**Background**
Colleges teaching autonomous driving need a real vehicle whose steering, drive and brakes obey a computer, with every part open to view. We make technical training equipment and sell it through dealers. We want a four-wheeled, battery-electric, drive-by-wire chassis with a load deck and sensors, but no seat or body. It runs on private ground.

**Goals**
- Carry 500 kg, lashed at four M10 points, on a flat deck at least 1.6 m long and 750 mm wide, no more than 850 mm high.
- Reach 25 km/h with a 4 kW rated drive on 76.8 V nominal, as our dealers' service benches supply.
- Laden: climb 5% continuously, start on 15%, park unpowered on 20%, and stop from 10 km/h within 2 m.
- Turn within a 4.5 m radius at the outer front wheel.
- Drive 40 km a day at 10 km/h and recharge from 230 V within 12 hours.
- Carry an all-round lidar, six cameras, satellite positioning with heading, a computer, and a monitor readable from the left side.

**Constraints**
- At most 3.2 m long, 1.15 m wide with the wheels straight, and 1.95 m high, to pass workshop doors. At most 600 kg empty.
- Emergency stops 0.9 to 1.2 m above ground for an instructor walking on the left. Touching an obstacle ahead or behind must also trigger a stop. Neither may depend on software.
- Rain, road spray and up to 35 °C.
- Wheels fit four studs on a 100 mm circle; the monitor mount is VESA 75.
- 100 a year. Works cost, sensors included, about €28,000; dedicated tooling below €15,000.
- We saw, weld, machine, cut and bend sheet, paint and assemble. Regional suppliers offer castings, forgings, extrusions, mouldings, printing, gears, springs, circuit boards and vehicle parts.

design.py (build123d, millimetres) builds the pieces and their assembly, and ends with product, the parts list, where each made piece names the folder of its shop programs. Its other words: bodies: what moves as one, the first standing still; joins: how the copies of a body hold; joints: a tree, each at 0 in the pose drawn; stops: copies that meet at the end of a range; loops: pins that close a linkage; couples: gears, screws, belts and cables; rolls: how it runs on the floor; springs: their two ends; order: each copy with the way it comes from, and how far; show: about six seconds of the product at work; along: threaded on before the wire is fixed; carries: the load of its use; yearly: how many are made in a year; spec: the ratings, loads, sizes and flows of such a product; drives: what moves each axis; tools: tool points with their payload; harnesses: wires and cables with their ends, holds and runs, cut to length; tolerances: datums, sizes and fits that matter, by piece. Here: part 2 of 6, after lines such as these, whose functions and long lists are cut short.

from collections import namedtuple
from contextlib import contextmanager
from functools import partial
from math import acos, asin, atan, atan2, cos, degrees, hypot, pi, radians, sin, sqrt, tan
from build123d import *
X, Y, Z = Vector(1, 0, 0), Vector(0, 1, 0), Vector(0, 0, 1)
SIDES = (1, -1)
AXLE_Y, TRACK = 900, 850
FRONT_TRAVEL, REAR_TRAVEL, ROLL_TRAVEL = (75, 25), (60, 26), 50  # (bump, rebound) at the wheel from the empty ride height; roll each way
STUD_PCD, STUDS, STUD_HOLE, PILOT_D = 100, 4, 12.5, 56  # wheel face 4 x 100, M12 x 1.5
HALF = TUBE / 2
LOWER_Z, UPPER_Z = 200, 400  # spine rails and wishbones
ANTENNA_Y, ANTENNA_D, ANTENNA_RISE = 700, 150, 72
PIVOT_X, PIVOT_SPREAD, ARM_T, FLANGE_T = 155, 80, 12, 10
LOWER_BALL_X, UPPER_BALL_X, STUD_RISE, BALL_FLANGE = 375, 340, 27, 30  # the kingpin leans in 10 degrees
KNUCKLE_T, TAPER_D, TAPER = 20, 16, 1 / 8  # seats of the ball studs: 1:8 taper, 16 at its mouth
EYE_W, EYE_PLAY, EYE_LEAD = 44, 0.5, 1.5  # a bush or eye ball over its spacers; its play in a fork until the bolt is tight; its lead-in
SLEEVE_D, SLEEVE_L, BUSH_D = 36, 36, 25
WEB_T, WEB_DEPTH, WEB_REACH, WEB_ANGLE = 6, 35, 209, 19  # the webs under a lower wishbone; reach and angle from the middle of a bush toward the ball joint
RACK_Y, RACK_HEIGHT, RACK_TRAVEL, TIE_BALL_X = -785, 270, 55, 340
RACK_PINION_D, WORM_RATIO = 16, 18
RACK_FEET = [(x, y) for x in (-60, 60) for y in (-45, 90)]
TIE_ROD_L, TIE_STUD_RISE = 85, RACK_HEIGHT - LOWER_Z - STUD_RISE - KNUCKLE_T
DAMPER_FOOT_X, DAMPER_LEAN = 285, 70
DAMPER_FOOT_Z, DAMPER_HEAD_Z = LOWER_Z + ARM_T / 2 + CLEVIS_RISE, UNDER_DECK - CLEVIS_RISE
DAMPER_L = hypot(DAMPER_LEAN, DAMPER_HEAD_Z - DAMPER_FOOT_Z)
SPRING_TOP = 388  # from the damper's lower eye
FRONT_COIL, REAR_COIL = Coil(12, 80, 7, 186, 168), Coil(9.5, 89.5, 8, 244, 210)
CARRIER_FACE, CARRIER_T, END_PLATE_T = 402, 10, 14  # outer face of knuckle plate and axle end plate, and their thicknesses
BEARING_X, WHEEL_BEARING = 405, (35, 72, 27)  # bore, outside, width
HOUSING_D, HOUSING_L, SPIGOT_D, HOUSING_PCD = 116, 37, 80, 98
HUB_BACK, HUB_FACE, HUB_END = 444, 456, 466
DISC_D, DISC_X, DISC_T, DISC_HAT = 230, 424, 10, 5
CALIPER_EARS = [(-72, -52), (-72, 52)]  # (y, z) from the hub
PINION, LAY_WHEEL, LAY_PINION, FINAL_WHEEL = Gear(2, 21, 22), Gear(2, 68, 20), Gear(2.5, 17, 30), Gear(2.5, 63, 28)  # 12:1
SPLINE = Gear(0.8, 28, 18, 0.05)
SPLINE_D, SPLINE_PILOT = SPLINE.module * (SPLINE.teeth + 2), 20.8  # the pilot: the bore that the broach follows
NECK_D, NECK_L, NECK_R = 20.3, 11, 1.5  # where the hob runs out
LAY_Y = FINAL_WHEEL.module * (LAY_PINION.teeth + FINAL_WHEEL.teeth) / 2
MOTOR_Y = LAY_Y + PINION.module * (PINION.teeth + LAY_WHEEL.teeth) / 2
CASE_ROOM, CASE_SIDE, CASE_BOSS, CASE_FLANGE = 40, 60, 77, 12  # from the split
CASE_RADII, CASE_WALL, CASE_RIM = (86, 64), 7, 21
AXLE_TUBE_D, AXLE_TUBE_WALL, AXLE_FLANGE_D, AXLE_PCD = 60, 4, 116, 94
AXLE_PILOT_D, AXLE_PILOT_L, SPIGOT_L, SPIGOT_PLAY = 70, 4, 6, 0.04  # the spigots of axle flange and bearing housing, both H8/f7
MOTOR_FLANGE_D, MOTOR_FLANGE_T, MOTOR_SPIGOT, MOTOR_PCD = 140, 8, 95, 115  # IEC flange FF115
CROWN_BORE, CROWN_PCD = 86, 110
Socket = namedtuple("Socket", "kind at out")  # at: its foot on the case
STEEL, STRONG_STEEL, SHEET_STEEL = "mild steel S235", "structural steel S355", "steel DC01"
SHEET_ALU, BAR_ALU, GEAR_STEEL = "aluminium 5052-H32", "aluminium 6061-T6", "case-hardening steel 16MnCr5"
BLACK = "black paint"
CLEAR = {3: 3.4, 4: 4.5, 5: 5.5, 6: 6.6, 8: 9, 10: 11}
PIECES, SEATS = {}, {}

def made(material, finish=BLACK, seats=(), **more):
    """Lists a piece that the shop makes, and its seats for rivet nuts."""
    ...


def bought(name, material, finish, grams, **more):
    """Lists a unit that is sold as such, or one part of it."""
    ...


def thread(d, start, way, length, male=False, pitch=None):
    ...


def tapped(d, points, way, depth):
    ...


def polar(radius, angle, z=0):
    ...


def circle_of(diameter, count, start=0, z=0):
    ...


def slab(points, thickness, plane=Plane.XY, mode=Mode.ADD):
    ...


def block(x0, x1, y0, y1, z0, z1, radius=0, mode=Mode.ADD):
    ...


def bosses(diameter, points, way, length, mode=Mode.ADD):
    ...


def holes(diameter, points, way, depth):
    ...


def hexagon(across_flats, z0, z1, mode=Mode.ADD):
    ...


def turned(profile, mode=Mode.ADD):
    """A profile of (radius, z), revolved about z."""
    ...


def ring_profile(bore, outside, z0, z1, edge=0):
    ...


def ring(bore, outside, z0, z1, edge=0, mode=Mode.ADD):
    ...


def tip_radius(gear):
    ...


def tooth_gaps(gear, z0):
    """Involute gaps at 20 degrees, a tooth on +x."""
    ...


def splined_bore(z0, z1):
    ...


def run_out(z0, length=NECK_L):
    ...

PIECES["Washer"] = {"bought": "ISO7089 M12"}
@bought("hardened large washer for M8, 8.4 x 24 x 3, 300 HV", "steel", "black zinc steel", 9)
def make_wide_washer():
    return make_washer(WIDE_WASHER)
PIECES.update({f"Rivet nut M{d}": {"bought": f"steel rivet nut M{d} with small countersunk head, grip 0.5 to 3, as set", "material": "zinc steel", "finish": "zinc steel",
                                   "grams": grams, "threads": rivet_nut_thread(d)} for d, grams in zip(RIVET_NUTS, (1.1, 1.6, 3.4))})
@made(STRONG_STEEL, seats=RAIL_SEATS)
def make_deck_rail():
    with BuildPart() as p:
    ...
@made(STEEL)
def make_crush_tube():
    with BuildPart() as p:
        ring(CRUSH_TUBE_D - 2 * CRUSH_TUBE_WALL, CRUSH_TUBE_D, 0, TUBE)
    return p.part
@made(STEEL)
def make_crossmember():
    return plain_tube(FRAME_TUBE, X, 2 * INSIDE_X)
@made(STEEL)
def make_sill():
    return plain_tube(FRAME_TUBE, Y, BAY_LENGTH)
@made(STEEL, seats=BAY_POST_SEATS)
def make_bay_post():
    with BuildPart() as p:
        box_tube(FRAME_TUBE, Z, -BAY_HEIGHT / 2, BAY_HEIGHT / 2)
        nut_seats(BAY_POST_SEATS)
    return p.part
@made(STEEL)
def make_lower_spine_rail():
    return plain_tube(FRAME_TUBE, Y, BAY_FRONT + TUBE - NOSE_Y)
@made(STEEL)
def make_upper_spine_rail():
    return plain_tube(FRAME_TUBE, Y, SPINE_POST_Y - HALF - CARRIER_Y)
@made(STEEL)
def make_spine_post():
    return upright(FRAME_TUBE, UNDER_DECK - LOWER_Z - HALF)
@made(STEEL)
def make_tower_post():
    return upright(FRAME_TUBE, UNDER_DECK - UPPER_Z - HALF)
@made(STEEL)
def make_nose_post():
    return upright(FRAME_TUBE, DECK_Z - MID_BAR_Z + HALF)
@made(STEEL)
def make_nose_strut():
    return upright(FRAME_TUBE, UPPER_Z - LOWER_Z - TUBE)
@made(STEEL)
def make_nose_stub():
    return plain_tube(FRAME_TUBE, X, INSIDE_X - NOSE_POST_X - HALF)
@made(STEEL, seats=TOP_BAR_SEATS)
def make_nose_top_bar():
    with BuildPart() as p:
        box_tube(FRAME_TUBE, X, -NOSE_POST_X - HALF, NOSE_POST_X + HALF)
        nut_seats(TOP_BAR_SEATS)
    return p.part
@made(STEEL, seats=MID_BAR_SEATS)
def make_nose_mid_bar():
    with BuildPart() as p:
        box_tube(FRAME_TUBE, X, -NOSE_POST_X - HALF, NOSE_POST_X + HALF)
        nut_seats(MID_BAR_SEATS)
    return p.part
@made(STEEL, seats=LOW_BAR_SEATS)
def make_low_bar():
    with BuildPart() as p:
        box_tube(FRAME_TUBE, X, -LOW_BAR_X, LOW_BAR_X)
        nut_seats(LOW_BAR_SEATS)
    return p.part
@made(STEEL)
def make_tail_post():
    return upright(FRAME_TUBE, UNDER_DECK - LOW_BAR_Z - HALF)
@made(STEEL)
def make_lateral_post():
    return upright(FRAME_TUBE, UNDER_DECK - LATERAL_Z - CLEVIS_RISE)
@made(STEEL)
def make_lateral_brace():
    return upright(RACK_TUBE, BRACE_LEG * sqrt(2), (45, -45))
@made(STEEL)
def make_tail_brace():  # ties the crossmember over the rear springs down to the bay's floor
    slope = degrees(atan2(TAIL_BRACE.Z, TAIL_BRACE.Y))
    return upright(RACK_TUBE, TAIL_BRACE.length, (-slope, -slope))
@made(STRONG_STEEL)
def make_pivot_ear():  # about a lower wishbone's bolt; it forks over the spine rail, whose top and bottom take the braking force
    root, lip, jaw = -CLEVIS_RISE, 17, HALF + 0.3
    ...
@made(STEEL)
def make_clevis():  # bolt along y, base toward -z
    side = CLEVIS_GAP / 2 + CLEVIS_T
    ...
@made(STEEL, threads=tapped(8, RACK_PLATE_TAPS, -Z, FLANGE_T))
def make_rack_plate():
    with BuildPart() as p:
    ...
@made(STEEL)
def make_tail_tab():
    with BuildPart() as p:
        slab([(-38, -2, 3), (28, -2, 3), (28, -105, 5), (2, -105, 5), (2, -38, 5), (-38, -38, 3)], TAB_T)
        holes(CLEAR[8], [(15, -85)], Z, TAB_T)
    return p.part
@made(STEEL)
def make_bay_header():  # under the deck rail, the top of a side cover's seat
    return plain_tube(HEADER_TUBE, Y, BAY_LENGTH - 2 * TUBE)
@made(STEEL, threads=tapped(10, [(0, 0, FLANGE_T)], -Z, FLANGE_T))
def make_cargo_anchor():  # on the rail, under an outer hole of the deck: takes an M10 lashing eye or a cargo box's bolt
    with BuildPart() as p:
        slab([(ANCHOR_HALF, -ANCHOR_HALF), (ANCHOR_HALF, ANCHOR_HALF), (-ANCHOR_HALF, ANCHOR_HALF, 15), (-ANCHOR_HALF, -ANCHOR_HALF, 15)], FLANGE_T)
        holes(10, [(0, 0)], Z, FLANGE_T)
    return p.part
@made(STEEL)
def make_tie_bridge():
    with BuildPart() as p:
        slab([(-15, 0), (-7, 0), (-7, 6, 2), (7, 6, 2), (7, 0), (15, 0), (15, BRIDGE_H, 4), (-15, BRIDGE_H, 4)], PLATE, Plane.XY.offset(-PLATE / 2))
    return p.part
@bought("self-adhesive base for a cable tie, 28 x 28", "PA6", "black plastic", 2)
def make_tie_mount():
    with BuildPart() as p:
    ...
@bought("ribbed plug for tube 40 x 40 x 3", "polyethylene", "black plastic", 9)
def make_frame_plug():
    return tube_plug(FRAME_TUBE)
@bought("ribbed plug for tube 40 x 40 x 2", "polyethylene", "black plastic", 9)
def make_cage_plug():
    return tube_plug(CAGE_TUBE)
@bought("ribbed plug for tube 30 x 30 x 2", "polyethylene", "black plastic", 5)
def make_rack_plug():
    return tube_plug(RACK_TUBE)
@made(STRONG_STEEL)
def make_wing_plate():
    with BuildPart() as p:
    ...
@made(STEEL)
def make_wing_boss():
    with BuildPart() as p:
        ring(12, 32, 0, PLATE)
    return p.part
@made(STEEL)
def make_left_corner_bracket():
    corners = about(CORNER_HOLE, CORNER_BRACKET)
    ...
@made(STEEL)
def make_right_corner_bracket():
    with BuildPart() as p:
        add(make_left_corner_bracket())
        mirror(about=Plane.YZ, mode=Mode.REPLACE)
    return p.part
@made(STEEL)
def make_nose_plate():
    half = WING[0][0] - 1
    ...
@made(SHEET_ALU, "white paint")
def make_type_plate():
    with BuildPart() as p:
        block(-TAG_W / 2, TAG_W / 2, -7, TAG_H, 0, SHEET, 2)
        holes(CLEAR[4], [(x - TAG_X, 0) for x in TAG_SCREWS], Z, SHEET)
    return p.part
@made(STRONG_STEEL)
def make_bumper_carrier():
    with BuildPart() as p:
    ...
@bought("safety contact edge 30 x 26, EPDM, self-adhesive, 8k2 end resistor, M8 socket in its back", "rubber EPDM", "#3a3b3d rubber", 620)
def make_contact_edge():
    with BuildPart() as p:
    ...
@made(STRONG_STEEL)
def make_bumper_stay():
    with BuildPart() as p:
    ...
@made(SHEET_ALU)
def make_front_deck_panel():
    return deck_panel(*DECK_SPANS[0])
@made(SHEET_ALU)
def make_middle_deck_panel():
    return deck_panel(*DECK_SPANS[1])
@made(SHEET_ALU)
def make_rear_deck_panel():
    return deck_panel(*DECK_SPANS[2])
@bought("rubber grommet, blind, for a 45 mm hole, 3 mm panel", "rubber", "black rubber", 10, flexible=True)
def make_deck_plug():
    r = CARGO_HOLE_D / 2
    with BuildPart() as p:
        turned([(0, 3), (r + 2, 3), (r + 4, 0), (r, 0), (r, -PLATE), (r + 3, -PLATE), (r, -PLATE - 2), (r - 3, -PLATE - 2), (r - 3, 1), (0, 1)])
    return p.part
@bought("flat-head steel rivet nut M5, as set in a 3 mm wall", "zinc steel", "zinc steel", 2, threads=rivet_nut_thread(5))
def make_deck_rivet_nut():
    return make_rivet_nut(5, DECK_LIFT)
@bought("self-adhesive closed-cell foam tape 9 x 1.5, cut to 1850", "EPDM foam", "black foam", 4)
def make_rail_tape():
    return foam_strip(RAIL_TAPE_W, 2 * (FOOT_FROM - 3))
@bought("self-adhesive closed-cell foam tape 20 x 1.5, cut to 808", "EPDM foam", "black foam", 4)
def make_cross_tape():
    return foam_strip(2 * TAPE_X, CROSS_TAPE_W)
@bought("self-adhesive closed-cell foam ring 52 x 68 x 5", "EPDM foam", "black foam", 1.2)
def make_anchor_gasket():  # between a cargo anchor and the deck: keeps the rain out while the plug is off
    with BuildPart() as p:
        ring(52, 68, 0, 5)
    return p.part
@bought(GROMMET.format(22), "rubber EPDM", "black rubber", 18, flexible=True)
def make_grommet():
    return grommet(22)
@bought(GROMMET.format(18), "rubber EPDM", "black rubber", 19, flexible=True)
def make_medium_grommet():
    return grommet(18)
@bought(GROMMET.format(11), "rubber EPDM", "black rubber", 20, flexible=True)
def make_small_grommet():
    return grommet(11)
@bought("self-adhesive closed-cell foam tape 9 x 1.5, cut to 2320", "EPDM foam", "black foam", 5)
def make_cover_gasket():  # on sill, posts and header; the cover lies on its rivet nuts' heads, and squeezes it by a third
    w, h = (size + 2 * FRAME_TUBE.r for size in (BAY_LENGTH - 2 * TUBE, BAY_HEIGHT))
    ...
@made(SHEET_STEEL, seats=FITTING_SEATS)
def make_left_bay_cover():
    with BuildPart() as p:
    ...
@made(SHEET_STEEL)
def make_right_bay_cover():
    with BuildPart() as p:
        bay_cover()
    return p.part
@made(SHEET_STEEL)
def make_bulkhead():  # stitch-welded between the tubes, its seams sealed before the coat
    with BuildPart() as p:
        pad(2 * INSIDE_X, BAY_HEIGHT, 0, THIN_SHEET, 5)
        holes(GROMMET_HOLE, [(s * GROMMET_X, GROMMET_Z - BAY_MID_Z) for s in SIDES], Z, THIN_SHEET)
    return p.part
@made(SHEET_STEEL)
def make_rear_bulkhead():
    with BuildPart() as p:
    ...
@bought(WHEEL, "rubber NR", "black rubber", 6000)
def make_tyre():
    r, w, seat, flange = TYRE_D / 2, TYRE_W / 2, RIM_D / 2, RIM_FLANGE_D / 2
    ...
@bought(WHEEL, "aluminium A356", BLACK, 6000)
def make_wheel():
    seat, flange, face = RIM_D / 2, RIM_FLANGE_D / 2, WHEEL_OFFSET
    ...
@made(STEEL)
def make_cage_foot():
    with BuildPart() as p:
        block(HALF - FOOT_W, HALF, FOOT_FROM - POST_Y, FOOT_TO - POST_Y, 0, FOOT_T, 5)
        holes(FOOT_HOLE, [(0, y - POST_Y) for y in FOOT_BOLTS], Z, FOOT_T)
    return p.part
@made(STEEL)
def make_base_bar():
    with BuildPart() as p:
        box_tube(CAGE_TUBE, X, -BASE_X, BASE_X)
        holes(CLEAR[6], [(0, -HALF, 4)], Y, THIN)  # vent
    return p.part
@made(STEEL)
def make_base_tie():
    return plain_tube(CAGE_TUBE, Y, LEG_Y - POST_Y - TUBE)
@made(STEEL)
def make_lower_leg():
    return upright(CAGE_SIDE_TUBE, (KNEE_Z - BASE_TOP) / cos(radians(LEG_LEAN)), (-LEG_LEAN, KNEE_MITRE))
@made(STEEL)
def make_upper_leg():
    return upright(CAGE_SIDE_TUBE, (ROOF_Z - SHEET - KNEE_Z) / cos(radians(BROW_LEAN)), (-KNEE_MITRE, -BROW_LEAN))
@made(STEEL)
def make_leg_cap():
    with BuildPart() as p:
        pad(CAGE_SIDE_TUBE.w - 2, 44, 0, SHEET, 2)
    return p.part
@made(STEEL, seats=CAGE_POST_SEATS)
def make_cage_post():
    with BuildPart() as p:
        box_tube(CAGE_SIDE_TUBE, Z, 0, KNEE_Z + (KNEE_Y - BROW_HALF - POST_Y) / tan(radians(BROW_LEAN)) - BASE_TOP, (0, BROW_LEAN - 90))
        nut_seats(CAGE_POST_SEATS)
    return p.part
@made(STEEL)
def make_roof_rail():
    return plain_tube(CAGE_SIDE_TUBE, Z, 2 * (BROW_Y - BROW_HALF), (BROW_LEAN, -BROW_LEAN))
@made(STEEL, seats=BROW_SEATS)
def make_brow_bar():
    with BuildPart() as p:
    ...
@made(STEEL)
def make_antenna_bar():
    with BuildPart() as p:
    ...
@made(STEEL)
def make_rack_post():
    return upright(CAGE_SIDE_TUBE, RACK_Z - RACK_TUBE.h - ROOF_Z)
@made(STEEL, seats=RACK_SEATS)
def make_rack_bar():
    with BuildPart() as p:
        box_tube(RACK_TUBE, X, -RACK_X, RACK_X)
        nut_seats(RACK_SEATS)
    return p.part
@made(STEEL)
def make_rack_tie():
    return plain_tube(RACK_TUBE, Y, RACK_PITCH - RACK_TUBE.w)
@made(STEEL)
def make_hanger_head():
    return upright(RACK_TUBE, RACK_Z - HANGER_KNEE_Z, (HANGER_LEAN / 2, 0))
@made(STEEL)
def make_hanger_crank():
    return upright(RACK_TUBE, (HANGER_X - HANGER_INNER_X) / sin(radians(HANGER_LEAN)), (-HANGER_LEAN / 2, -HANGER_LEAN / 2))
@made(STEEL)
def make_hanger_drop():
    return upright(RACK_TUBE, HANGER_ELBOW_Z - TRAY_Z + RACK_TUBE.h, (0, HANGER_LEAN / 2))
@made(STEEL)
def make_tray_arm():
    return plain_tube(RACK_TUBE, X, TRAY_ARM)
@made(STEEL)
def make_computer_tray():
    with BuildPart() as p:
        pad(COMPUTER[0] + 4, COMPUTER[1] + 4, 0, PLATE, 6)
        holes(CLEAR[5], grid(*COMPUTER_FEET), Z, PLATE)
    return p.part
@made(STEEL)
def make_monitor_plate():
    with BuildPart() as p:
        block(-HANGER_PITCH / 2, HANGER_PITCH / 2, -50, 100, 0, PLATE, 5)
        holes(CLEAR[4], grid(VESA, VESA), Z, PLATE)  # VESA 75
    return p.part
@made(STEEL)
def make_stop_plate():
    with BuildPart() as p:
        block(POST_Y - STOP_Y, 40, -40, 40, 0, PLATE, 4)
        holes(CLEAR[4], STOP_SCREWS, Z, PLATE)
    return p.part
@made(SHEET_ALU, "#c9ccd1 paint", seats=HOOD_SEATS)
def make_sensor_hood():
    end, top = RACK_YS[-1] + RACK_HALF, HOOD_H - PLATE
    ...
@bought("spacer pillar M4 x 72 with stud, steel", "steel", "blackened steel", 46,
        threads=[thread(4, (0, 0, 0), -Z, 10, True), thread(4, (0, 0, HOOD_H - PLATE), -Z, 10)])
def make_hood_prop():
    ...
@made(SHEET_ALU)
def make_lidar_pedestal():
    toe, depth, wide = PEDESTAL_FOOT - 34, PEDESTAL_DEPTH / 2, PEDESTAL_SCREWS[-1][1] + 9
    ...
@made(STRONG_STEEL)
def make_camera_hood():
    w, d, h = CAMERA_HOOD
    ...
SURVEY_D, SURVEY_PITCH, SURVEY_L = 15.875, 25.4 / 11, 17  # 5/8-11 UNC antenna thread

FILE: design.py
ANTENNA_STUD = [(0, 0), (9.5, 0), (10, 0.5), (10, ANTENNA_RISE), (6.25, ANTENNA_RISE), (6.25, ANTENNA_RISE + 5), (SURVEY_D / 2, ANTENNA_RISE + 5),
                (SURVEY_D / 2, ANTENNA_RISE + SURVEY_L - 1.5), (SURVEY_D / 2 - 1.5, ANTENNA_RISE + SURVEY_L), (0, ANTENNA_RISE + SURVEY_L)]


@made(BAR_ALU, "black anodised aluminium", threads=[thread(8, (0, 0, 0), Z, 18), thread(SURVEY_D, (0, 0, ANTENNA_RISE + 5), Z, SURVEY_L - 5, True, SURVEY_PITCH)])
def make_antenna_stud():
    with BuildPart() as p:
        turned(ANTENNA_STUD)
        holes(8, [(0, 0)], Z, 18)
        holes(6.8, [(0, 0)], Z, 22)
    return p.part


# ---------------------------------------------------------------- Wheel ends, alike at all four corners; z points outboard from the carrier's face

def outboard(x):
    return x - CARRIER_FACE


BEARING_Z = outboard(BEARING_X)
BEARING_TOP = BEARING_Z + WHEEL_BEARING[2]
CIRCLIP_GROOVE = (75, 2.65)  # DIN 472, bore 72
HOUSING_TAPS = circle_of(HOUSING_PCD, 4, 45)
SEAT_R = (WHEEL_BEARING[1] - 0.05) / 2  # R7: it stays tight when the aluminium is warm
SPIGOT_R = (SPIGOT_D - SPIGOT_PLAY) / 2
BEARING_HOUSING = [(32, 0.5 - SPIGOT_L), (32.5, -SPIGOT_L), (SPIGOT_R - 1, -SPIGOT_L), (SPIGOT_R, 1 - SPIGOT_L), (SPIGOT_R, 0), (HOUSING_D / 2 - 1, 0), (HOUSING_D / 2, 1),
                   (HOUSING_D / 2, 24), (45, HOUSING_L), (SEAT_R + 1, HOUSING_L), (SEAT_R, HOUSING_L - 1), (SEAT_R, BEARING_Z), (32, BEARING_Z)]
JOURNAL_R = (WHEEL_BEARING[0] + 0.02) / 2  # m6
HUB = [(SPLINE_PILOT / 2 + 1, BEARING_Z + 0.5), (JOURNAL_R - 1, BEARING_Z + 0.5), (JOURNAL_R, BEARING_Z + 1.5), (JOURNAL_R, BEARING_TOP), (23, BEARING_TOP),
       (23, outboard(HUB_BACK) - 4), (27, outboard(HUB_BACK)), (64, outboard(HUB_BACK)), (64, outboard(HUB_FACE) - 1), (63, outboard(HUB_FACE)),
       (PILOT_D / 2, outboard(HUB_FACE)), (PILOT_D / 2, outboard(HUB_END) - 1), (PILOT_D / 2 - 1, outboard(HUB_END)),
       (SPLINE_PILOT / 2, outboard(HUB_END)), (SPLINE_PILOT / 2, BEARING_Z + 1.5)]
AXLE_THREAD, AXLE_PITCH, AXLE_NUT_H, AXLE_BOLT_L = 20, 1.5, 16, 100
COLLAR_D, THRUST_COLLAR_L, BOLT_COLLAR_L = 44, 6, 18  # the longer one brings the hub bolt's head out to the spanner
THRUST_COLLAR = ring_profile(SPLINE_D + 0.1, COLLAR_D, 0, THRUST_COLLAR_L, 0.3)
BOLT_COLLAR = ring_profile(AXLE_THREAD + 0.5, COLLAR_D, 0, BOLT_COLLAR_L, 1)


@made(BAR_ALU, "anodised aluminium", threads=tapped(8, HOUSING_TAPS, Z, 18))
def make_bearing_housing():
    with BuildPart() as p:
        turned(BEARING_HOUSING)
        holes(CIRCLIP_GROOVE[0], [(0, 0, BEARING_TOP)], Z, CIRCLIP_GROOVE[1])
        holes(8, HOUSING_TAPS, Z, 18)
        holes(6.8, HOUSING_TAPS, Z, 22)
    return p.part


@made("alloy steel 42CrMo4", "blackened steel")
def make_hub():
    with BuildPart() as p:
        turned(HUB)
        splined_bore(0, outboard(HUB_END))
        holes(STUD_HOLE, circle_of(STUD_PCD, STUDS, 45, outboard(HUB_BACK)), Z, HUB_FACE - HUB_BACK)  # PCD 100
    return p.part


@made("alloy steel 42CrMo4", "blackened steel")
def make_thrust_collar():
    with BuildPart() as p:
        turned(THRUST_COLLAR)
    return p.part


@made("steel C45", "blackened steel")
def make_bolt_collar():
    with BuildPart() as p:
        turned(BOLT_COLLAR)
    return p.part


HUB_BEARING = "sealed double-row angular contact wheel bearing DAC 35 x 72 x 27"  # sold with the play that its two tight seats take up


def bearing_ring(size, inner):
    bore, outside, width = size
    race = bore + 0.32 * (outside - bore)
    with BuildPart() as p:
        ring(*((bore, race) if inner else (race + 0.1, outside)), 0, width, 0.6)
    return p.part


@bought(HUB_BEARING, "bearing steel 100Cr6", "ground steel", 310)
def make_wheel_bearing_outer_ring():
    return bearing_ring(WHEEL_BEARING, False)


@bought(HUB_BEARING, "bearing steel 100Cr6", "ground steel", 140)
def make_wheel_bearing_inner_ring():
    return bearing_ring(WHEEL_BEARING, True)


@bought("bore circlip DIN 472 72 x 2.5, groove 75 x 2.65", "spring steel", "blackened spring steel", 20, flexible=True)
def make_circlip():
    with BuildPart() as p:
        ring(64, CIRCLIP_GROOVE[0], 0, 2.5)
        block(-6, 6, -40, 0, 0, 2.5, mode=Mode.SUBTRACT)
    return p.part


@bought("knurled wheel stud M12 x 1.5 x 42", "steel", "zinc steel", 42, threads=[thread(12, (0, 0, 14), Z, 28, True, 1.5)])
def make_wheel_stud():  # its knurl, 12.8 across, cuts into the hub and is drawn at the hole's size
    with BuildPart() as p:
        turned([(0, -3), (9, -3), (9, 0), (6.26, 0), (6.26, 11), (6, 12), (6, 41), (5, 42), (0, 42)])
    return p.part


@bought("wheel nut M12 x 1.5", "steel", "blackened steel", 17, threads=[thread(12, (0, 0, 0), Z, 13, False, 1.5)])
def make_wheel_nut():  # flat seat for the cone
    with BuildPart() as p:
        hexagon(17, 0, 13)
        bosses(22, [(0, 0)], Z, 3)
        holes(12, [(0, 0)], Z, 13)
    return p.part


@bought("flanged self-locking axle nut M20 x 1.5", "steel", "zinc steel", 65, threads=[thread(AXLE_THREAD, (0, 0, 0), Z, AXLE_NUT_H, False, AXLE_PITCH)])
def make_axle_nut():
    with BuildPart() as p:
        hexagon(30, 0, AXLE_NUT_H)
        bosses(42, [(0, 0)], Z, 3)
        holes(AXLE_THREAD, [(0, 0)], Z, AXLE_NUT_H)
    return p.part


@bought("hexagon bolt ISO 8765 M20 x 1.5 x 100, 10.9", "steel", "zinc steel", 310, threads=[thread(AXLE_THREAD, (0, 0, 46 - AXLE_BOLT_L), -Z, 46, True, AXLE_PITCH)])
def make_hub_bolt():
    with BuildPart() as p:
        hexagon(30, 0, 12.5)
        bosses(AXLE_THREAD, [(0, 0)], -Z, AXLE_BOLT_L)
    return p.part


@bought("brake disc 230 x 10, 4 x 100", "cast iron", "cast iron", 2900)
def make_brake_disc():
    z0, face = outboard(DISC_X), outboard(HUB_FACE)
    with BuildPart() as p:
        turned([(66, z0), (DISC_D / 2, z0), (DISC_D / 2, z0 + DISC_T), (71, z0 + DISC_T), (71, face + DISC_HAT, 3),
                (PILOT_D / 2 + 0.05, face + DISC_HAT), (PILOT_D / 2 + 0.05, face), (66, face)])
        holes(13, circle_of(STUD_PCD, STUDS, 45, face), Z, DISC_HAT)
    return p.part


CALIPER_PORT = Vector(-104, 0, -18)  # M10 x 1


@bought("floating brake caliper with pads, 38 mm piston", "aluminium", "#7d1f1a paint", 1500, threads=tapped(10, CALIPER_EARS, Z, 16))
def make_brake_caliper():
    z0 = outboard(DISC_X)
    with BuildPart() as p:
        slab([(-78, -42, 6), (-78, 42, 6), (-122, 42, 12), (-136, 0, 60), (-122, -42, 12)], z0 + DISC_T + 18)
        bosses(22, CALIPER_EARS, Z, 16)
        block(-92, -72, -54, 54, 0, 16, 4)
        bosses(46, [CALIPER_PORT], Z, -CALIPER_PORT.Z)
        holes(DISC_D + 6, [(0, 0, z0 - 0.3)], Z, DISC_T + 0.6)
        holes(10, CALIPER_EARS, Z, 16)
    return p.part


def hub_carrier(points, bore, thickness):
    """A plate that takes a bearing housing and a caliper; x points to the tail, y up."""
    (y, low), (_, high) = CALIPER_EARS
    slab([(y - 16, high + 15, 12), (y - 16, 32, 5), (-70, 18, 8), (-70, -18, 8), (y - 16, -32, 5), (y - 16, low - 15, 12), *points], thickness)
    holes(bore, [(0, 0)], Z, thickness)
    holes(CLEAR[8], HOUSING_TAPS, Z, thickness)
    holes(CLEAR[10], CALIPER_EARS, Z, thickness)


# ---------------------------------------------------------------- Front suspension

PIVOT_SLEEVE = ring_profile(BUSH_D, SLEEVE_D, -SLEEVE_L / 2, SLEEVE_L / 2, 0.5)
LOWER_ARM, UPPER_ARM = LOWER_BALL_X - PIVOT_X, UPPER_BALL_X - PIVOT_X
KNUCKLE_BACK = CARRIER_FACE - CARRIER_T


@made(STRONG_STEEL)
def make_knuckle_plate():
    with BuildPart() as p:
        hub_carrier([(-40, -76, 10), (56, -76, 10), (56, 45, 20), (34, 85, 8), (-34, 85, 8)], SPIGOT_D, CARRIER_T)
    return p.part


TIE_SEAT = (TIE_BALL_X - LOWER_BALL_X, RACK_Y + AXLE_Y)


def taper_seat(mouth, way):
    with Locations(Plane(mouth, z_dir=way)):
        Cone(TAPER_D / 2, (TAPER_D - TAPER * KNUCKLE_T) / 2, KNUCKLE_T, align=(Align.CENTER, Align.CENTER, Align.MIN), mode=Mode.SUBTRACT)


@made(STRONG_STEEL)
def make_left_steering_arm():  # about the lower ball's stud
    back, (x, y) = KNUCKLE_BACK - LOWER_BALL_X, TIE_SEAT
    with BuildPart() as p:
        slab([(back, -40), (back, 56), (x + 18, y + 17, 14), (x - 17, y + 17, 14), (x - 17, y - 10, 14), (-20, 58, 30), (-20, -20, 16)], KNUCKLE_T)
        taper_seat((0, 0, 0), Z)
        taper_seat((x, y, KNUCKLE_T), -Z)
    return p.part


@made(STRONG_STEEL)
def make_right_steering_arm():
    with BuildPart() as p:
        add(make_left_steering_arm())
        mirror(about=Plane.YZ, mode=Mode.REPLACE)
    return p.part


@made(STRONG_STEEL)
def make_knuckle_ear():  # about the upper ball's stud
    back = KNUCKLE_BACK - UPPER_BALL_X
    with BuildPart() as p:
        slab([(back, -28), (back, 28), (-19, 18, 15), (-19, -18, 15)], KNUCKLE_T)
        taper_seat((0, 0, KNUCKLE_T), -Z)
    return p.part


def ball_screws(reach, z=0):
    return [(reach, s * BALL_FLANGE, z) for s in SIDES]


def wishbone(reach, throat, heel, shoulder, *flank):
    """heel: the length of a leg's straight inner edge, and how far that lies from the middle of its bush."""
    root, inner, outer = SLEEVE_D / 2, PIVOT_SPREAD - heel[1], PIVOT_SPREAD + 15
    half = [throat, (root + heel[0], inner, 20), (root, inner), (root, outer), (root + shoulder, outer, 40), *flank, (reach + 31, 42, 28)]
    with BuildPart() as p:
        slab(half + [(q[0], -q[1], *q[2:]) for q in half[::-1]], ARM_T, Plane.XY.offset(-ARM_T / 2))
        holes(36.5, [(reach, 0, -ARM_T / 2)], Z, ARM_T)
        holes(8, ball_screws(reach, -ARM_T / 2), Z, ARM_T)
    return p.part


@made(STRONG_STEEL, threads=tapped(8, ball_screws(LOWER_ARM, -ARM_T / 2), Z, ARM_T))
def make_lower_wishbone():
    return wishbone(LOWER_ARM, (75, 18, 18), (10, 18), 30, (122, 42, 100))  # waisted, so that the steering arm clears it at full lock and rebound


@made(STRONG_STEEL)
def make_wishbone_web():  # on edge under a lower wishbone, deepest under the damper; x from the middle of a bush, y down from the plate
    damper = (DAMPER_FOOT_X - PIVOT_X) / cos(radians(WEB_ANGLE))
    root, root_depth, tip_depth, belly = 8, 17, 5, 25
    with BuildPart() as p:
        slab([(root, 0), (WEB_REACH, 0), (WEB_REACH, tip_depth, 3), (damper + belly, WEB_DEPTH, 40), (damper - belly, WEB_DEPTH, 100), (root, root_depth, 3)],
             WEB_T, Plane.XY.offset(-WEB_T / 2))
        holes(SLEEVE_D, [(WEB_T * tan(radians(WEB_ANGLE)), -ARM_T / 2, -WEB_T / 2)], Z, WEB_T)  # coped to the sleeve, which it meets aslant
    return p.part


@made(STRONG_STEEL, threads=tapped(8, ball_screws(UPPER_ARM, -ARM_T / 2), Z, ARM_T))
def make_upper_wishbone():
    return wishbone(UPPER_ARM, (150, 28, 20), (25, 15), 45)


@made(STRONG_STEEL)
def make_pivot_sleeve():
    with BuildPart() as p:
        turned(PIVOT_SLEEVE)
    return p.part


def lead_in(diameter):
    """Eases both ends of a spacer into its fork."""
    for s in SIDES:
        turned([(diameter / 2 - EYE_LEAD, s * EYE_W / 2), (diameter / 2, s * EYE_W / 2), (diameter / 2, s * (EYE_W / 2 - 1))], Mode.SUBTRACT)


@bought("bonded rubber suspension bush 12 x 25 x 36 / 44", "steel and rubber", "black rubber", 40)
def make_bush_shell():
    with BuildPart() as p:
        ring(18.1, BUSH_D + 0.08, -SLEEVE_L / 2, SLEEVE_L / 2, 0.5)
    return p.part


@bought("bonded rubber suspension bush 12 x 25 x 36 / 44", "steel", "zinc steel", 50)
def make_bush_core():
    with BuildPart() as p:
        ring(12.1, 24, -EYE_W / 2, EYE_W / 2)
        lead_in(24)
        ring(18, 26, -SLEEVE_L / 2 - 0.1, SLEEVE_L / 2 + 0.1, mode=Mode.SUBTRACT)
    return p.part


PIVOT_BOLT_L, LONG_PIVOT_BOLT_L, PIVOT_THREAD = 85, 90, 30  # their plain shanks pass both cheeks


def shank_bolt(length):
    with BuildPart() as p:
        hexagon(19, 0, 7.5)
        turned([(0, 0), (6, 0), (6, 1 - length), (5, -length), (0, -length)])
    return p.part


@bought("hexagon bolt DIN 931 M12 x 85, 10.9", "steel", "zinc steel", 89, threads=[thread(12, Z * (PIVOT_THREAD - PIVOT_BOLT_L), -Z, PIVOT_THREAD, True)])
def make_pivot_bolt():
    return shank_bolt(PIVOT_BOLT_L)


@bought("hexagon bolt DIN 931 M12 x 90, 10.9", "steel", "zinc steel", 94, threads=[thread(12, Z * (PIVOT_THREAD - LONG_PIVOT_BOLT_L), -Z, PIVOT_THREAD, True)])
def make_long_pivot_bolt():
    return shank_bolt(LONG_PIVOT_BOLT_L)


BALL_D, SOCKET_LIP = 24, 4.5
STUD_L, STUD_TAPER_L = KNUCKLE_T + 17, KNUCKLE_T - 2  # the taper ends inside its seat, so that the nut draws it tight
BALL_JOINT, TIE_ROD_END = "flanged suspension ball joint, stud with 1:8 taper and M12", "tie rod end, M12 shank, stud with 1:8 taper and M12"


def stud_thread(rise):
    return [thread(12, (0, 0, rise + STUD_TAPER_L), Z, STUD_L - STUD_TAPER_L, True)]


def ball_stud(rise):
    with BuildPart() as p:
        Sphere(BALL_D / 2)
        turned([(0, 0), (7.5, 0), (7.5, 14), (TAPER_D / 2, rise - 4), (TAPER_D / 2, rise), ((TAPER_D - TAPER * STUD_TAPER_L) / 2, rise + STUD_TAPER_L),
                (6, rise + STUD_TAPER_L), (6, rise + STUD_L - 1), (5, rise + STUD_L), (0, rise + STUD_L)])
    return p.part


@bought(BALL_JOINT, "steel", "blackened steel", 190)
def make_ball_joint_housing():
    with BuildPart() as p:
        turned([(0, -17), (14, -17), (18, -12), (18, SOCKET_LIP), (0, SOCKET_LIP)])
        with BuildSketch(Plane.XY.offset(-ARM_T / 2)):
            SlotOverall(2 * BALL_FLANGE + 22, 30, rotation=90)
        extrude(amount=-6)
        holes(CLEAR[8], ball_screws(0), -Z, ARM_T / 2 + 6)
        Sphere(BALL_D / 2 + 0.05, mode=Mode.SUBTRACT)
    return p.part


@bought(BALL_JOINT, "steel", "zinc steel", 105, threads=stud_thread(STUD_RISE))
def make_ball_joint_stud():
    return ball_stud(STUD_RISE)


EYE_BALL_D = 24


def eye_ball():
    """A ball with spacers that fill a clevis, its bore along z."""
    with BuildPart() as p:
        Sphere(EYE_BALL_D / 2)
        turned([(0, -EYE_W / 2), (11.5, -EYE_W / 2), (11.5, -19), (8, -14), (8, 14), (11.5, 19), (11.5, EYE_W / 2), (0, EYE_W / 2)])
        lead_in(23)
        holes(12.1, [(0, 0, -EYE_W / 2)], Z, EYE_W)
    return p.part


def eye(z):
    """The ring round such a ball, its bore along y."""
    bosses(38, [(0, -7, z)], Y, 14)
    with Locations(Plane((0, 0, z), z_dir=Y)):
        Sphere(EYE_BALL_D / 2 + 0.05, mode=Mode.SUBTRACT)


def front_damper_length(lift):
    angle = asin(lift / LOWER_ARM)
    x, z = DAMPER_FOOT_X - PIVOT_X, DAMPER_FOOT_Z - LOWER_Z
    return hypot(x * cos(angle) - z * sin(angle) - x + DAMPER_LEAN, x * sin(angle) + z * cos(angle) + LOWER_Z - DAMPER_HEAD_Z)


Strut = namedtuple("Strut", "coil tube aid bump rebound")  # tube: its top, from the lower eye; aid: its free length
FRONT_STRUT = Strut(FRONT_COIL, 336, 29, DAMPER_L - front_damper_length(FRONT_TRAVEL[0]), front_damper_length(-FRONT_TRAVEL[1]) - DAMPER_L)
REAR_STRUT = Strut(REAR_COIL, 304, 64, 68, 31)  # with one damper at full bump and the other at full rebound, the raised tyre clears the deck rail and the cage's bolts
ROD_GUIDE, PISTON_H, SEAT_T, SEAT_STEP, ROD_COLLAR_D = 20, 16, 5, 4, 32
FRONT_DAMPER, REAR_DAMPER = (f"coil-over damper 430 long, {stroke} stroke, with threaded spring seat, progressive spring aid and ball eyes" for stroke in (60, 100))


def coil_pilot(coil):
    return coil.outer / 2 - coil.wire - 1


def damper_body(strut):
    rim, pilot, seat, guide = strut.coil.outer / 2 + 2, coil_pilot(strut.coil), SPRING_TOP - strut.coil.fitted, strut.tube - ROD_GUIDE
    floor = guide - PISTON_H - strut.bump - strut.rebound
    with BuildPart() as p:
        turned([(0, 15), (7, 15), (7, 24), (19, 32), (19, seat - 12), (rim, seat - 4), (rim, seat), (pilot, seat), (pilot - 1, seat + 8),
                (19, seat + 8), (19, strut.tube), (7.05, strut.tube), (7.05, guide), (16, guide), (16, floor), (0, floor)])
        eye(0)
    return p.part


def damper_rod(strut):
    piston, collar = strut.tube - ROD_GUIDE - strut.rebound, SPRING_TOP + SEAT_T
    with BuildPart() as p:
        turned([(0, piston - PISTON_H), (15.95, piston - PISTON_H), (15.95, piston), (7, piston), (7, collar), (ROD_COLLAR_D / 2, collar),
                (ROD_COLLAR_D / 2, collar + SEAT_STEP), (7, collar + 8), (7, DAMPER_L - 15), (0, DAMPER_L - 15)])
        eye(DAMPER_L)
    return p.part


def spring_aid(strut):
    """It grips the rod under the spring's seat, and takes the bump before the piston bottoms."""
    tip = SPRING_TOP - strut.aid
    waves = [(r, tip + k * strut.aid / 6) for k, r in enumerate((17, 20, 18, 21, 19, 22, 22))]
    with BuildPart() as p:
        turned([(7, tip), *waves, (7, SPRING_TOP)])
    return p.part


@bought(FRONT_DAMPER, "polyurethane foam", "black foam", 20)
def make_front_spring_aid():
    return spring_aid(FRONT_STRUT)


@bought(REAR_DAMPER, "polyurethane foam", "black foam", 30)
def make_rear_spring_aid():
    return spring_aid(REAR_STRUT)


def spring_seat(coil):
    """Slotted, to slip onto the rod while the spring is compressed; then the rod's collar lies in its recess, and its pilot in the coil."""
    rim, pilot, recess, top = coil.outer / 2 + 2, coil_pilot(coil), ROD_COLLAR_D / 2 + 0.1, SEAT_T + SEAT_STEP
    with BuildPart() as p:
        turned([(7.05, 0), (pilot - 4, 0), (pilot - 4, -SEAT_STEP), (pilot - 1, -SEAT_STEP), (pilot, 0), (rim, 0), (rim, SEAT_T),
                (recess + 5, top), (recess, top), (recess, SEAT_T), (7.05, SEAT_T)])
        block(-coil.outer, 0, -7.05, 7.05, -SEAT_STEP, top, mode=Mode.SUBTRACT)
    return p.part


@bought(FRONT_DAMPER, "steel", BLACK, 240)
def make_front_spring_seat():
    return spring_seat(FRONT_COIL)


@bought(REAR_DAMPER, "steel", BLACK, 300)
def make_rear_spring_seat():
    return spring_seat(REAR_COIL)


@bought(FRONT_DAMPER, "steel", BLACK, 1100)
def make_front_damper_body():
    return damper_body(FRONT_STRUT)


@bought(FRONT_DAMPER, "steel", "chrome", 400)
def make_front_damper_rod():
    return damper_rod(FRONT_STRUT)


@bought(FRONT_DAMPER, "steel", "chrome", 55)
def make_front_damper_ball():
    return eye_ball()


@bought(REAR_DAMPER, "steel", BLACK, 1100)
def make_rear_damper_body():
    return damper_body(REAR_STRUT)


@bought(REAR_DAMPER, "steel", "chrome", 550)
def make_rear_damper_rod():
    return damper_rod(REAR_STRUT)


@bought(REAR_DAMPER, "steel", "chrome", 55)
def make_rear_damper_ball():
    return eye_ball()


def coil_spring(coil):
    with BuildPart() as p:
        ring(coil.outer - 2 * coil.wire, coil.outer, 0, coil.fitted)
    return p.part


@made("spring steel")
def make_front_spring():
    return coil_spring(FRONT_COIL)


@made("spring steel")
def make_rear_spring():
    return coil_spring(REAR_COIL)


# ---------------------------------------------------------------- Steering gear, about the middle of its rack

STEERING = "electric steering rack set, 12 V 400 W motor, 18:1 worm reducer, 110 stroke, CAN controller and angle sensor"
PINION_AT, WORM_AT = Vector(0, 18, 0), Vector(48, 18, 52)
JOINT_NECK = (TIE_BALL_X - PIVOT_X - TIE_ROD_L) / 2
BELLOWS_FROM, BELLOWS_TO = 58, 140
RACK_FOOT, RACK_FOOT_T = LOWER_Z + HALF + FLANGE_T - RACK_HEIGHT, 10
STEERING_SOCKETS = {"power": Socket("SB50", (-24, 100, 45), Y), "can": Socket("Deutsch 4", (22, 100, 45), Y)}


@bought(STEERING, "aluminium A380", "dark grey paint", 2600)
def make_steering_housing():
    with BuildPart() as p:
        block(-72, 72, -57, 102, RACK_FOOT, RACK_FOOT + RACK_FOOT_T, 10)
        block(-35, 35, -16, 36, RACK_FOOT, 0, 8)
        bosses(44, [(-BELLOWS_FROM, 0, 0)], X, 2 * BELLOWS_FROM)
        bosses(46, [PINION_AT], Z, 40)
        bosses(94, [PINION_AT + Z * 36], Z, 34)
        bosses(34, [WORM_AT - Y * 50], Y, 85)
        block(-48, 38, 50, 100, 25, 66, 5)  # controller
        block(-66, -40, 58, 76, 25, 66, 5)
        holes(24.1, [(-BELLOWS_FROM, 0, 0)], X, 2 * BELLOWS_FROM)
        holes(RACK_PINION_D + 0.1, [PINION_AT - Z * 24.1], Z, 88.2)
        holes(82, [PINION_AT + Z * 43], Z, 18)
        holes(15.1, [WORM_AT - Y * 50], Y, 78.1)
        holes(CLEAR[8], [(x, y, RACK_FOOT) for x, y in RACK_FEET], Z, RACK_FOOT_T)
        sockets(STEERING_SOCKETS)
    return p.part


@bought(STEERING, "steel", "ground steel", 1100)
def make_steering_rack():
    with BuildPart() as p:
        bosses(24, [(-BELLOWS_TO, 0, 0)], X, 2 * BELLOWS_TO)
        block(-70, 70, PINION_AT.Y - RACK_PINION_D / 2 - 0.1, 13, -12, 12, mode=Mode.SUBTRACT)  # the toothed flat
        for s in SIDES:
            bosses(34, [(s * BELLOWS_TO, 0, 0)], X * s, PIVOT_X + SOCKET_LIP - BELLOWS_TO)
            with Locations(Plane((s * PIVOT_X, 0, 0), z_dir=X)):
                Sphere(BALL_D / 2 + 0.05, mode=Mode.SUBTRACT)
    return p.part


@bought(STEERING, "steel", "ground steel", 420)
def make_steering_pinion():
    with BuildPart() as p:
        bosses(RACK_PINION_D, [(0, 0, -24)], Z, 88)
        bosses(80, [(0, 0, 44)], Z, 16)  # worm wheel
    return p.part


@bought(STEERING, "steel", BLACK, 1700)
def make_steering_motor():
    with BuildPart() as p:
        turned([(5.05, 0), (24, 0), (24, 24), (38, 28), (38, 140, 6), (0, 140), (0, 134.1), (5.05, 134.1), (5.05, 124), (22.5, 124), (22.5, 36), (5.05, 36)])
    return p.part


@bought(STEERING, "steel", "ground steel", 800)
def make_steering_rotor():
    with BuildPart() as p:
        turned([(0, -78), (7.5, -78), (7.5, -0.1), (5, -0.1), (5, 40), (22, 40), (22, 120), (5, 120), (5, 134), (0, 134)])
    return p.part


@bought(STEERING, "rubber CR", "black rubber", 35, flexible=True)
def make_rack_bellows():
    folds = 8
    crests = [(22 if k % 2 else 15, k * (BELLOWS_TO - BELLOWS_FROM) / folds) for k in range(folds + 1)]
    with BuildPart() as p:
        turned(crests + [(r + 1.8, z) for r, z in crests[::-1]])
    return p.part


@bought(STEERING, "steel", "zinc steel", 110, threads=[thread(12, (0, 0, 35), Z, 35, True)])
def make_inner_tie_joint():
    with BuildPart() as p:
        Sphere(BALL_D / 2)
        bosses(12, [(0, 0)], Z, 70)
    return p.part


TIE_ROD_AF, ROD_TAP = 19, 26


@made("steel C45", "zinc steel", threads=[thread(12, (0, 0, 0), Z, ROD_TAP), thread(12, (0, 0, TIE_ROD_L), -Z, ROD_TAP)])
def make_tie_rod():
    with BuildPart() as p:
        hexagon(TIE_ROD_AF, 0, TIE_ROD_L)
        for z, way in ((0, Z), (TIE_ROD_L, -Z)):
            holes(12, [(0, 0, z)], way, ROD_TAP)
            holes(10.2, [(0, 0, z)], way, ROD_TAP + 6)
    return p.part

@bought(TIE_ROD_END, "steel", "blackened steel", 130, threads=[thread(12, (-35, 0, 0), -X, 35, True)])
def make_tie_rod_end():
    with BuildPart() as p:
        turned([(0, -16), (12, -16), (16, -11), (16, SOCKET_LIP), (0, SOCKET_LIP)])
        bosses(12, [(-13, 0, 0)], -X, 57)
        Sphere(BALL_D / 2 + 0.05, mode=Mode.SUBTRACT)
    return p.part


@bought(TIE_ROD_END, "steel", "zinc steel", 105, threads=stud_thread(TIE_STUD_RISE))
def make_tie_rod_stud():
    return ball_stud(TIE_STUD_RISE)


# ---------------------------------------------------------------- Drive axle
# In the gear case x runs from the axle toward the motor and z along the axle, from the split toward the left wheel.

CASE_SLOPE = degrees(acos((CASE_RADII[0] - CASE_RADII[1]) / MOTOR_Y))
RIM_LINE = (CASE_WALL + CASE_RIM) / 2


def case_corners(offset):
    """Where the straight sides of the case meet its two round ends, above the centre line."""
    return [Vector(x, 0) + Vector(polar(r + offset, CASE_SLOPE)) for x, r in zip((0, MOTOR_Y), CASE_RADII)]


def case_outline(offset, z=0):
    a, b = case_corners(offset)
    with BuildSketch(Plane.XY.offset(z)) as sketch:
        with BuildLine():
            ThreePointArc(a, (-CASE_RADII[0] - offset, 0), (a.X, -a.Y))
            Line((a.X, -a.Y), (b.X, -b.Y))
            ThreePointArc((b.X, -b.Y), (MOTOR_Y + CASE_RADII[1] + offset, 0), b)
            Line(b, a)
        make_face()
    return sketch.sketch


def on_rim(share):
    a, b = case_corners(RIM_LINE)
    return a + (b - a) * share


CASE_SCREWS = [(q.X, s * q.Y) for s in SIDES for q in (Vector(polar(CASE_RADII[0] + RIM_LINE, 158)), Vector(polar(CASE_RADII[0] + RIM_LINE, 114)), on_rim(0.12), on_rim(0.56),
                                                      on_rim(1), Vector(MOTOR_Y, 0) + Vector(polar(CASE_RADII[1] + RIM_LINE, 28)))]
# Two dowels ISO 2338 6 m6 are pressed into the right half. The left half takes one in a reamed hole, which places it, and the other in a slot
# that points at that hole: the slot's flanks keep it from turning, and its length takes up the scatter in the dowels' distance
PLACING_DOWEL, CLOCKING_DOWEL = CASE_DOWELS = [(on_rim(0.34).X, s * on_rim(0.34).Y) for s in SIDES]
DOWEL_D, DOWEL_SLOT_W, DOWEL_SLOT_L = 6, 6.05, 7
SLOT_FLANKS = [(CLOCKING_DOWEL[0] + s * DOWEL_SLOT_W / 2, CLOCKING_DOWEL[1], CASE_FLANGE / 2) for s in SIDES]
AXLE_TAPS = circle_of(AXLE_PCD, 6, 30, CASE_BOSS)
MOTOR_SCREWS, MOTOR_TAP = circle_of(MOTOR_PCD, 4, 45), 14
MOTOR_TAPS = [(MOTOR_Y + x, y, CASE_SIDE) for x, y, _ in MOTOR_SCREWS]
OIL_PORTS = [(LAY_Y + 40, 52, CASE_SIDE), (40, -73, CASE_SIDE)]  # filler with breather, and drain; 0.5 l of oil
DIFF_BEARING, LAY_BEARING, SHAFT_SEAL = (40, 68, 19), (20, 47, 14), (30, 40, 7)
DIFF_SEAT, LAY_BORE = DIFF_BEARING[1] - 0.04, LAY_BEARING[1] - 0.01  # P7, M7
DIFF_END, CUP_SHOULDER, CAGE_ROOM = CASE_ROOM + DIFF_BEARING[2], 61, 4.5  # 32008 X: shoulder bore 60 to 62, and 4 of room for its cage
CASE_BORES = [(0, DIFF_SEAT, DIFF_END), (0, CUP_SHOULDER, DIFF_END + CAGE_ROOM), (0, SHAFT_SEAL[1], CASE_BOSS),
              (LAY_Y, LAY_BORE, CASE_ROOM + LAY_BEARING[2]), (LAY_Y, 38, CASE_ROOM + 15)]  # x, diameter, depth from the split
PILOT_DEPTH, RECESS_DEPTH = AXLE_PILOT_L + 0.5, SPIGOT_L + 0.5


def gear_case():
    extrude(case_outline(CASE_RIM), CASE_FLANGE, dir=Z)
    extrude(case_outline(CASE_WALL), CASE_SIDE, dir=Z)
    bosses(AXLE_FLANGE_D, [(0, 0)], Z, CASE_BOSS)
    extrude(case_outline(0), CASE_ROOM, dir=Z, mode=Mode.SUBTRACT)
    for x, diameter, depth in CASE_BORES:
        holes(diameter, [(x, 0)], Z, depth)
    holes(AXLE_PILOT_D, [(0, 0, CASE_BOSS)], -Z, PILOT_DEPTH)
    holes(8, AXLE_TAPS, -Z, 17)
    holes(6.8, AXLE_TAPS, -Z, 21)


@made(BAR_ALU, threads=tapped(8, AXLE_TAPS, -Z, 17) + tapped(12, OIL_PORTS, -Z, CASE_SIDE - CASE_ROOM))
def make_left_gear_case():
    with BuildPart() as p:
        gear_case()
        holes(DOWEL_D, [PLACING_DOWEL], Z, CASE_FLANGE)
        with BuildSketch():
            with Locations(CLOCKING_DOWEL):
                SlotOverall(DOWEL_SLOT_L, DOWEL_SLOT_W, rotation=90)
        extrude(amount=CASE_FLANGE, mode=Mode.SUBTRACT)
        holes(CLEAR[6], CASE_SCREWS, Z, CASE_FLANGE)
        holes(12, OIL_PORTS, -Z, CASE_SIDE - CASE_ROOM)
    return p.part


@made(BAR_ALU, threads=tapped(8, AXLE_TAPS, -Z, 17) + tapped(6, CASE_SCREWS, Z, CASE_FLANGE) + tapped(8, MOTOR_TAPS, -Z, MOTOR_TAP))
def make_right_gear_case():
    with BuildPart() as p:
        gear_case()
        holes(DOWEL_D, CASE_DOWELS, Z, CASE_FLANGE)
        holes(6, CASE_SCREWS, Z, CASE_FLANGE)
        holes(MOTOR_SPIGOT, [(MOTOR_Y, 0)], Z, CASE_SIDE)
        chamfer(p.edges().filter_by(GeomType.CIRCLE).filter_by(lambda e: abs(2 * e.radius - MOTOR_SPIGOT) < 0.01).sort_by(Axis.Z)[-1], 1)
        holes(8, MOTOR_TAPS, -Z, MOTOR_TAP)
        holes(6.8, MOTOR_TAPS, -Z, MOTOR_TAP + 2.5)
    return p.part


def make_dowel():
    with BuildPart() as p:
        turned([(0, 0), (2.4, 0), (3, 0.6), (3, 19.4), (2.4, 20), (0, 20)])
    return p.part


def oil_plug(height):
    with BuildPart() as p:
        hexagon(17, 0, 7)
        bosses(14, [(0, 0)], Z, height)
        bosses(12, [(0, 0)], -Z, 14)
    return p.part


@bought("magnetic drain plug M12 with sealing ring", "steel", "zinc steel", 25, threads=[thread(12, (0, 0, 0), -Z, 14, True)])
def make_drain_plug():
    return oil_plug(7)


@bought("filler and breather plug M12", "brass", "brass", 30, threads=[thread(12, (0, 0, 0), -Z, 14, True)])
def make_breather():
    return oil_plug(16)


DIFF = "open bevel differential gearbox, 800 Nm, 40 mm journals, splined bores 24 x 28 teeth"
CROWN_Z, DIFF_Z, SHAFT_START, SIDE_GEAR_END = 8, 13, 26, 50
DIFF_SHIM, LAY_SHIM = 1, 0.5  # picked at assembly: 0.05 of preload on the taper bearings, 0.1 of float on the layshaft
CROWN_SCREWS, CROWN_TAPS = (circle_of(CROWN_PCD, 8, 0, z) for z in (FINAL_WHEEL.width, CROWN_Z))
CROWN_SINK = (14, 8)  # counterbores for the screws' heads


@bought(DIFF, "ductile iron", "cast iron", 2300, threads=tapped(8, CROWN_TAPS, -Z, FLANGE_T))
def make_differential_carrier():
    journal, body, shoulder = DIFF_BEARING[0] / 2 + 0.01, CROWN_BORE / 2 - 0.02, CASE_ROOM - DIFF_SHIM
    with BuildPart() as p:
        turned([(16.05, -DIFF_END), (journal, -DIFF_END), (journal, -shoulder), (25, -shoulder), (25, -15), (28, -12), (body, -12), (body, CROWN_Z - FLANGE_T), (64, CROWN_Z - FLANGE_T),
                (64, CROWN_Z), (body, CROWN_Z), (body, 36), (40, 38), (25, 38), (25, shoulder), (journal, shoulder), (journal, DIFF_END), (16.05, DIFF_END),
                (16.05, DIFF_Z + 20.1), (35, DIFF_Z + 20.1), (35, DIFF_Z - 20.1), (16.05, DIFF_Z - 20.1)])
        bosses(14, [(0, -36, DIFF_Z)], Y, 72)  # cross pin with its two planets
        with Locations([Plane((0, s * 26, DIFF_Z), z_dir=Y * s) for s in SIDES]):
            Cone(9.5, 15.5, 12)
        holes(8, CROWN_TAPS, -Z, FLANGE_T)
    return p.part


def side_gear(centre):
    with BuildPart() as p:
        turned([(0, centre + 10), (20, centre + 10), (32, centre + 16), (30, centre + 20), (16, centre + 20), (16, SIDE_GEAR_END), (0, SIDE_GEAR_END)])
        splined_bore(centre + 10, SIDE_GEAR_END)
    return p.part


@bought(DIFF, "steel", "ground steel", 250)
def make_left_side_gear():
    return side_gear(DIFF_Z)


@bought(DIFF, "steel", "ground steel", 330)
def make_right_side_gear():
    return side_gear(-DIFF_Z)


@bought("taper roller bearing 32008, 40 x 68 x 19", "bearing steel 100Cr6", "ground steel", 89)
def make_taper_bearing_outer_ring():
    with BuildPart() as p:
        turned([(28.5, 0), (33.4, 0), (34, 0.6), (34, 14.5), (32.1, 14.5)])
    return p.part


@bought("taper roller bearing 32008, 40 x 68 x 19", "bearing steel 100Cr6", "ground steel", 181)
def make_taper_bearing_inner_ring():
    with BuildPart() as p:
        turned([(20, 0), (24, 0), (24, 1), (28.7, 1), (32.05, 14.5), (27, 17), (27, 19), (20.6, 19), (20, 18.4)])
    return p.part


ROLLER_BEARING = "cylindrical roller bearing NJ 204 E C3, 20 x 47 x 14"  # the inner ring's rib faces the gears
RACEWAY_D, INNER_RIB_D, OUTER_RIB_D, RIB_W = 26.5, 29.7, 38.8, 2.5


@bought(ROLLER_BEARING, "bearing steel 100Cr6", "ground steel", 82)
def make_layshaft_bearing_outer_ring():
    _, outside, width = LAY_BEARING
    with BuildPart() as p:
        ring(OUTER_RIB_D, outside, 0, width, 0.6)
        ring(RACEWAY_D + 0.05, OUTER_RIB_D, RIB_W + 0.05, width - RIB_W)
    return p.part


@bought(ROLLER_BEARING, "bearing steel 100Cr6", "ground steel", 28)
def make_layshaft_bearing_inner_ring():
    bore, _, width = LAY_BEARING
    with BuildPart() as p:
        ring(bore, RACEWAY_D, 0, width, 0.6)
        ring(bore + 2, INNER_RIB_D, 0, RIB_W)
    return p.part


PIECES["Dowel"] = {"bought": "ISO2338 6x20"}


@bought("rotary shaft seal 30 x 40 x 7, type AS, nbr", "rubber", "black rubber", 10)
def make_shaft_seal():
    bore, outside, width = SHAFT_SEAL
    with BuildPart() as p:
        turned([(bore / 2 + 1, 0), (outside / 2, 0), (outside / 2, width), (outside / 2 - 1.5, width), (outside / 2 - 1.5, 1.5), (bore / 2 + 2, 1.5), (bore / 2 + 2, 6), (bore / 2, 5)])
    return p.part


@bought("shim ring 40 x 50 x 1, steel, DIN 988", "steel", "steel", 5.5)
def make_differential_shim():
    with BuildPart() as p:
        ring(DIFF_BEARING[0] + 0.1, 50, 0, DIFF_SHIM)
    return p.part


@bought("shim ring 20 x 28 x 0.5, steel, DIN 988", "steel", "steel", 1.2)
def make_layshaft_shim():
    with BuildPart() as p:
        ring(LAY_BEARING[0] + 0.1, 28, 0, LAY_SHIM)
    return p.part


# Straight teeth: both pairs are spur gears
FIRST_STAGE_Z, LAY_BOSS, LAY_NECK_L = -26, 36, 16  # middle of the first gear pair; the boss by which the lay wheel spans the shaft's neck
LAY_NECK_Z, LAY_WHEEL_Z = (FIRST_STAGE_Z + s * LAY_WHEEL.width / 2 for s in SIDES)
LAY_END, LAY_SHOULDER, LAY_TEETH_Z, LAY_SEAT_Z = CASE_ROOM + LAY_BEARING[2], LAY_NECK_Z + LAY_NECK_L, CROWN_Z - 1, LAY_WHEEL_Z + 0.5
LAY_SPLINE, LAY_WHEEL_L = SPLINE._replace(width=LAY_NECK_Z + NECK_R - LAY_SEAT_Z), LAY_WHEEL.width + LAY_NECK_L
LAY_JOURNAL = LAY_BEARING[0] + 0.012  # m5
MOTOR_PINION_BLANK = ring_profile(SPLINE_PILOT, 2 * tip_radius(PINION), 0, PINION.width, 0.5)
LAY_WHEEL_BLANK = [*ring_profile(SPLINE_PILOT, 2 * tip_radius(LAY_WHEEL), 0, LAY_WHEEL.width, 0.5)[:5], (LAY_BOSS / 2 + 3, LAY_WHEEL.width), (LAY_BOSS / 2, LAY_WHEEL_L),
                   (SPLINE_PILOT / 2 + NECK_R, LAY_WHEEL_L), (SPLINE_PILOT / 2, LAY_WHEEL_L - NECK_R), (SPLINE_PILOT / 2, 0.5)]
FINAL_WHEEL_BLANK = ring_profile(CROWN_BORE, 2 * tip_radius(FINAL_WHEEL), 0, FINAL_WHEEL.width, 0.5)
LAYSHAFT_BLANK = [(0, -LAY_END), (9, -LAY_END), (LAY_JOURNAL / 2, 1 - LAY_END), (LAY_JOURNAL / 2, LAY_SEAT_Z), (SPLINE_D / 2 - 1, LAY_SEAT_Z), (SPLINE_D / 2, LAY_SEAT_Z + 1),
                  (SPLINE_D / 2, LAY_SHOULDER), (15, LAY_SHOULDER), (15, LAY_TEETH_Z), (tip_radius(LAY_PINION), LAY_TEETH_Z), (tip_radius(LAY_PINION), LAY_TEETH_Z + LAY_PINION.width),
                  (13.5, LAY_TEETH_Z + LAY_PINION.width), (13.5, CASE_ROOM), (LAY_JOURNAL / 2, CASE_ROOM), (LAY_JOURNAL / 2, LAY_END - 1), (9, LAY_END), (0, LAY_END)]
LAY_SPACER = ring_profile(20.2, 28, 0, CASE_ROOM + LAY_WHEEL_Z - LAY_SHIM)


@made(GEAR_STEEL, "ground steel")
def make_motor_pinion():
    with BuildPart() as p:
        turned(MOTOR_PINION_BLANK)
        tooth_gaps(PINION, 0)
        splined_bore(0, PINION.width)
    return p.part


@made(GEAR_STEEL, "ground steel")
def make_lay_wheel():
    with BuildPart() as p:
        turned(LAY_WHEEL_BLANK)
        tooth_gaps(LAY_WHEEL, 0)
        splined_bore(0, LAY_WHEEL_L)
    return p.part


@made(GEAR_STEEL, "ground steel")
def make_layshaft():
    with BuildPart() as p:
        turned(LAYSHAFT_BLANK)
        tooth_gaps(LAY_PINION, LAY_TEETH_Z)
        run_out(LAY_NECK_Z, LAY_NECK_L)
        tooth_gaps(LAY_SPLINE, LAY_SEAT_Z)
    return p.part


@made(GEAR_STEEL, "ground steel")
def make_final_wheel():
    with BuildPart() as p:
        turned(FINAL_WHEEL_BLANK)
        tooth_gaps(FINAL_WHEEL, 0)
        holes(CLEAR[8], CROWN_SCREWS, -Z, FINAL_WHEEL.width)
        holes(CROWN_SINK[0], CROWN_SCREWS, -Z, CROWN_SINK[1])
    return p.part


@made("steel C45", "steel")
def make_lay_spacer():
    with BuildPart() as p:
        turned(LAY_SPACER)
    return p.part


@bought("shaft end washer 6.4 x 28 x 3", "steel", "zinc steel", 14)
def make_end_washer():
    with BuildPart() as p:
        ring(6.4, 28, 0, 3)
    return p.part


MOTOR = ("permanent-magnet traction motor 72 V 4 kW, 20 Nm rated, 65 Nm peak, IP67, with phase leads, sealed shaft splined 24 x 28 teeth, encoder, "
         "and 60 Nm spring-applied parking brake, 72 V 50 W, with hand release")
PINION_SEAT = CASE_SIDE + FIRST_STAGE_Z  # from the motor's flange to the middle of its pinion
SHAFT_TIP = PINION_SEAT + PINION.width / 2 - 0.5
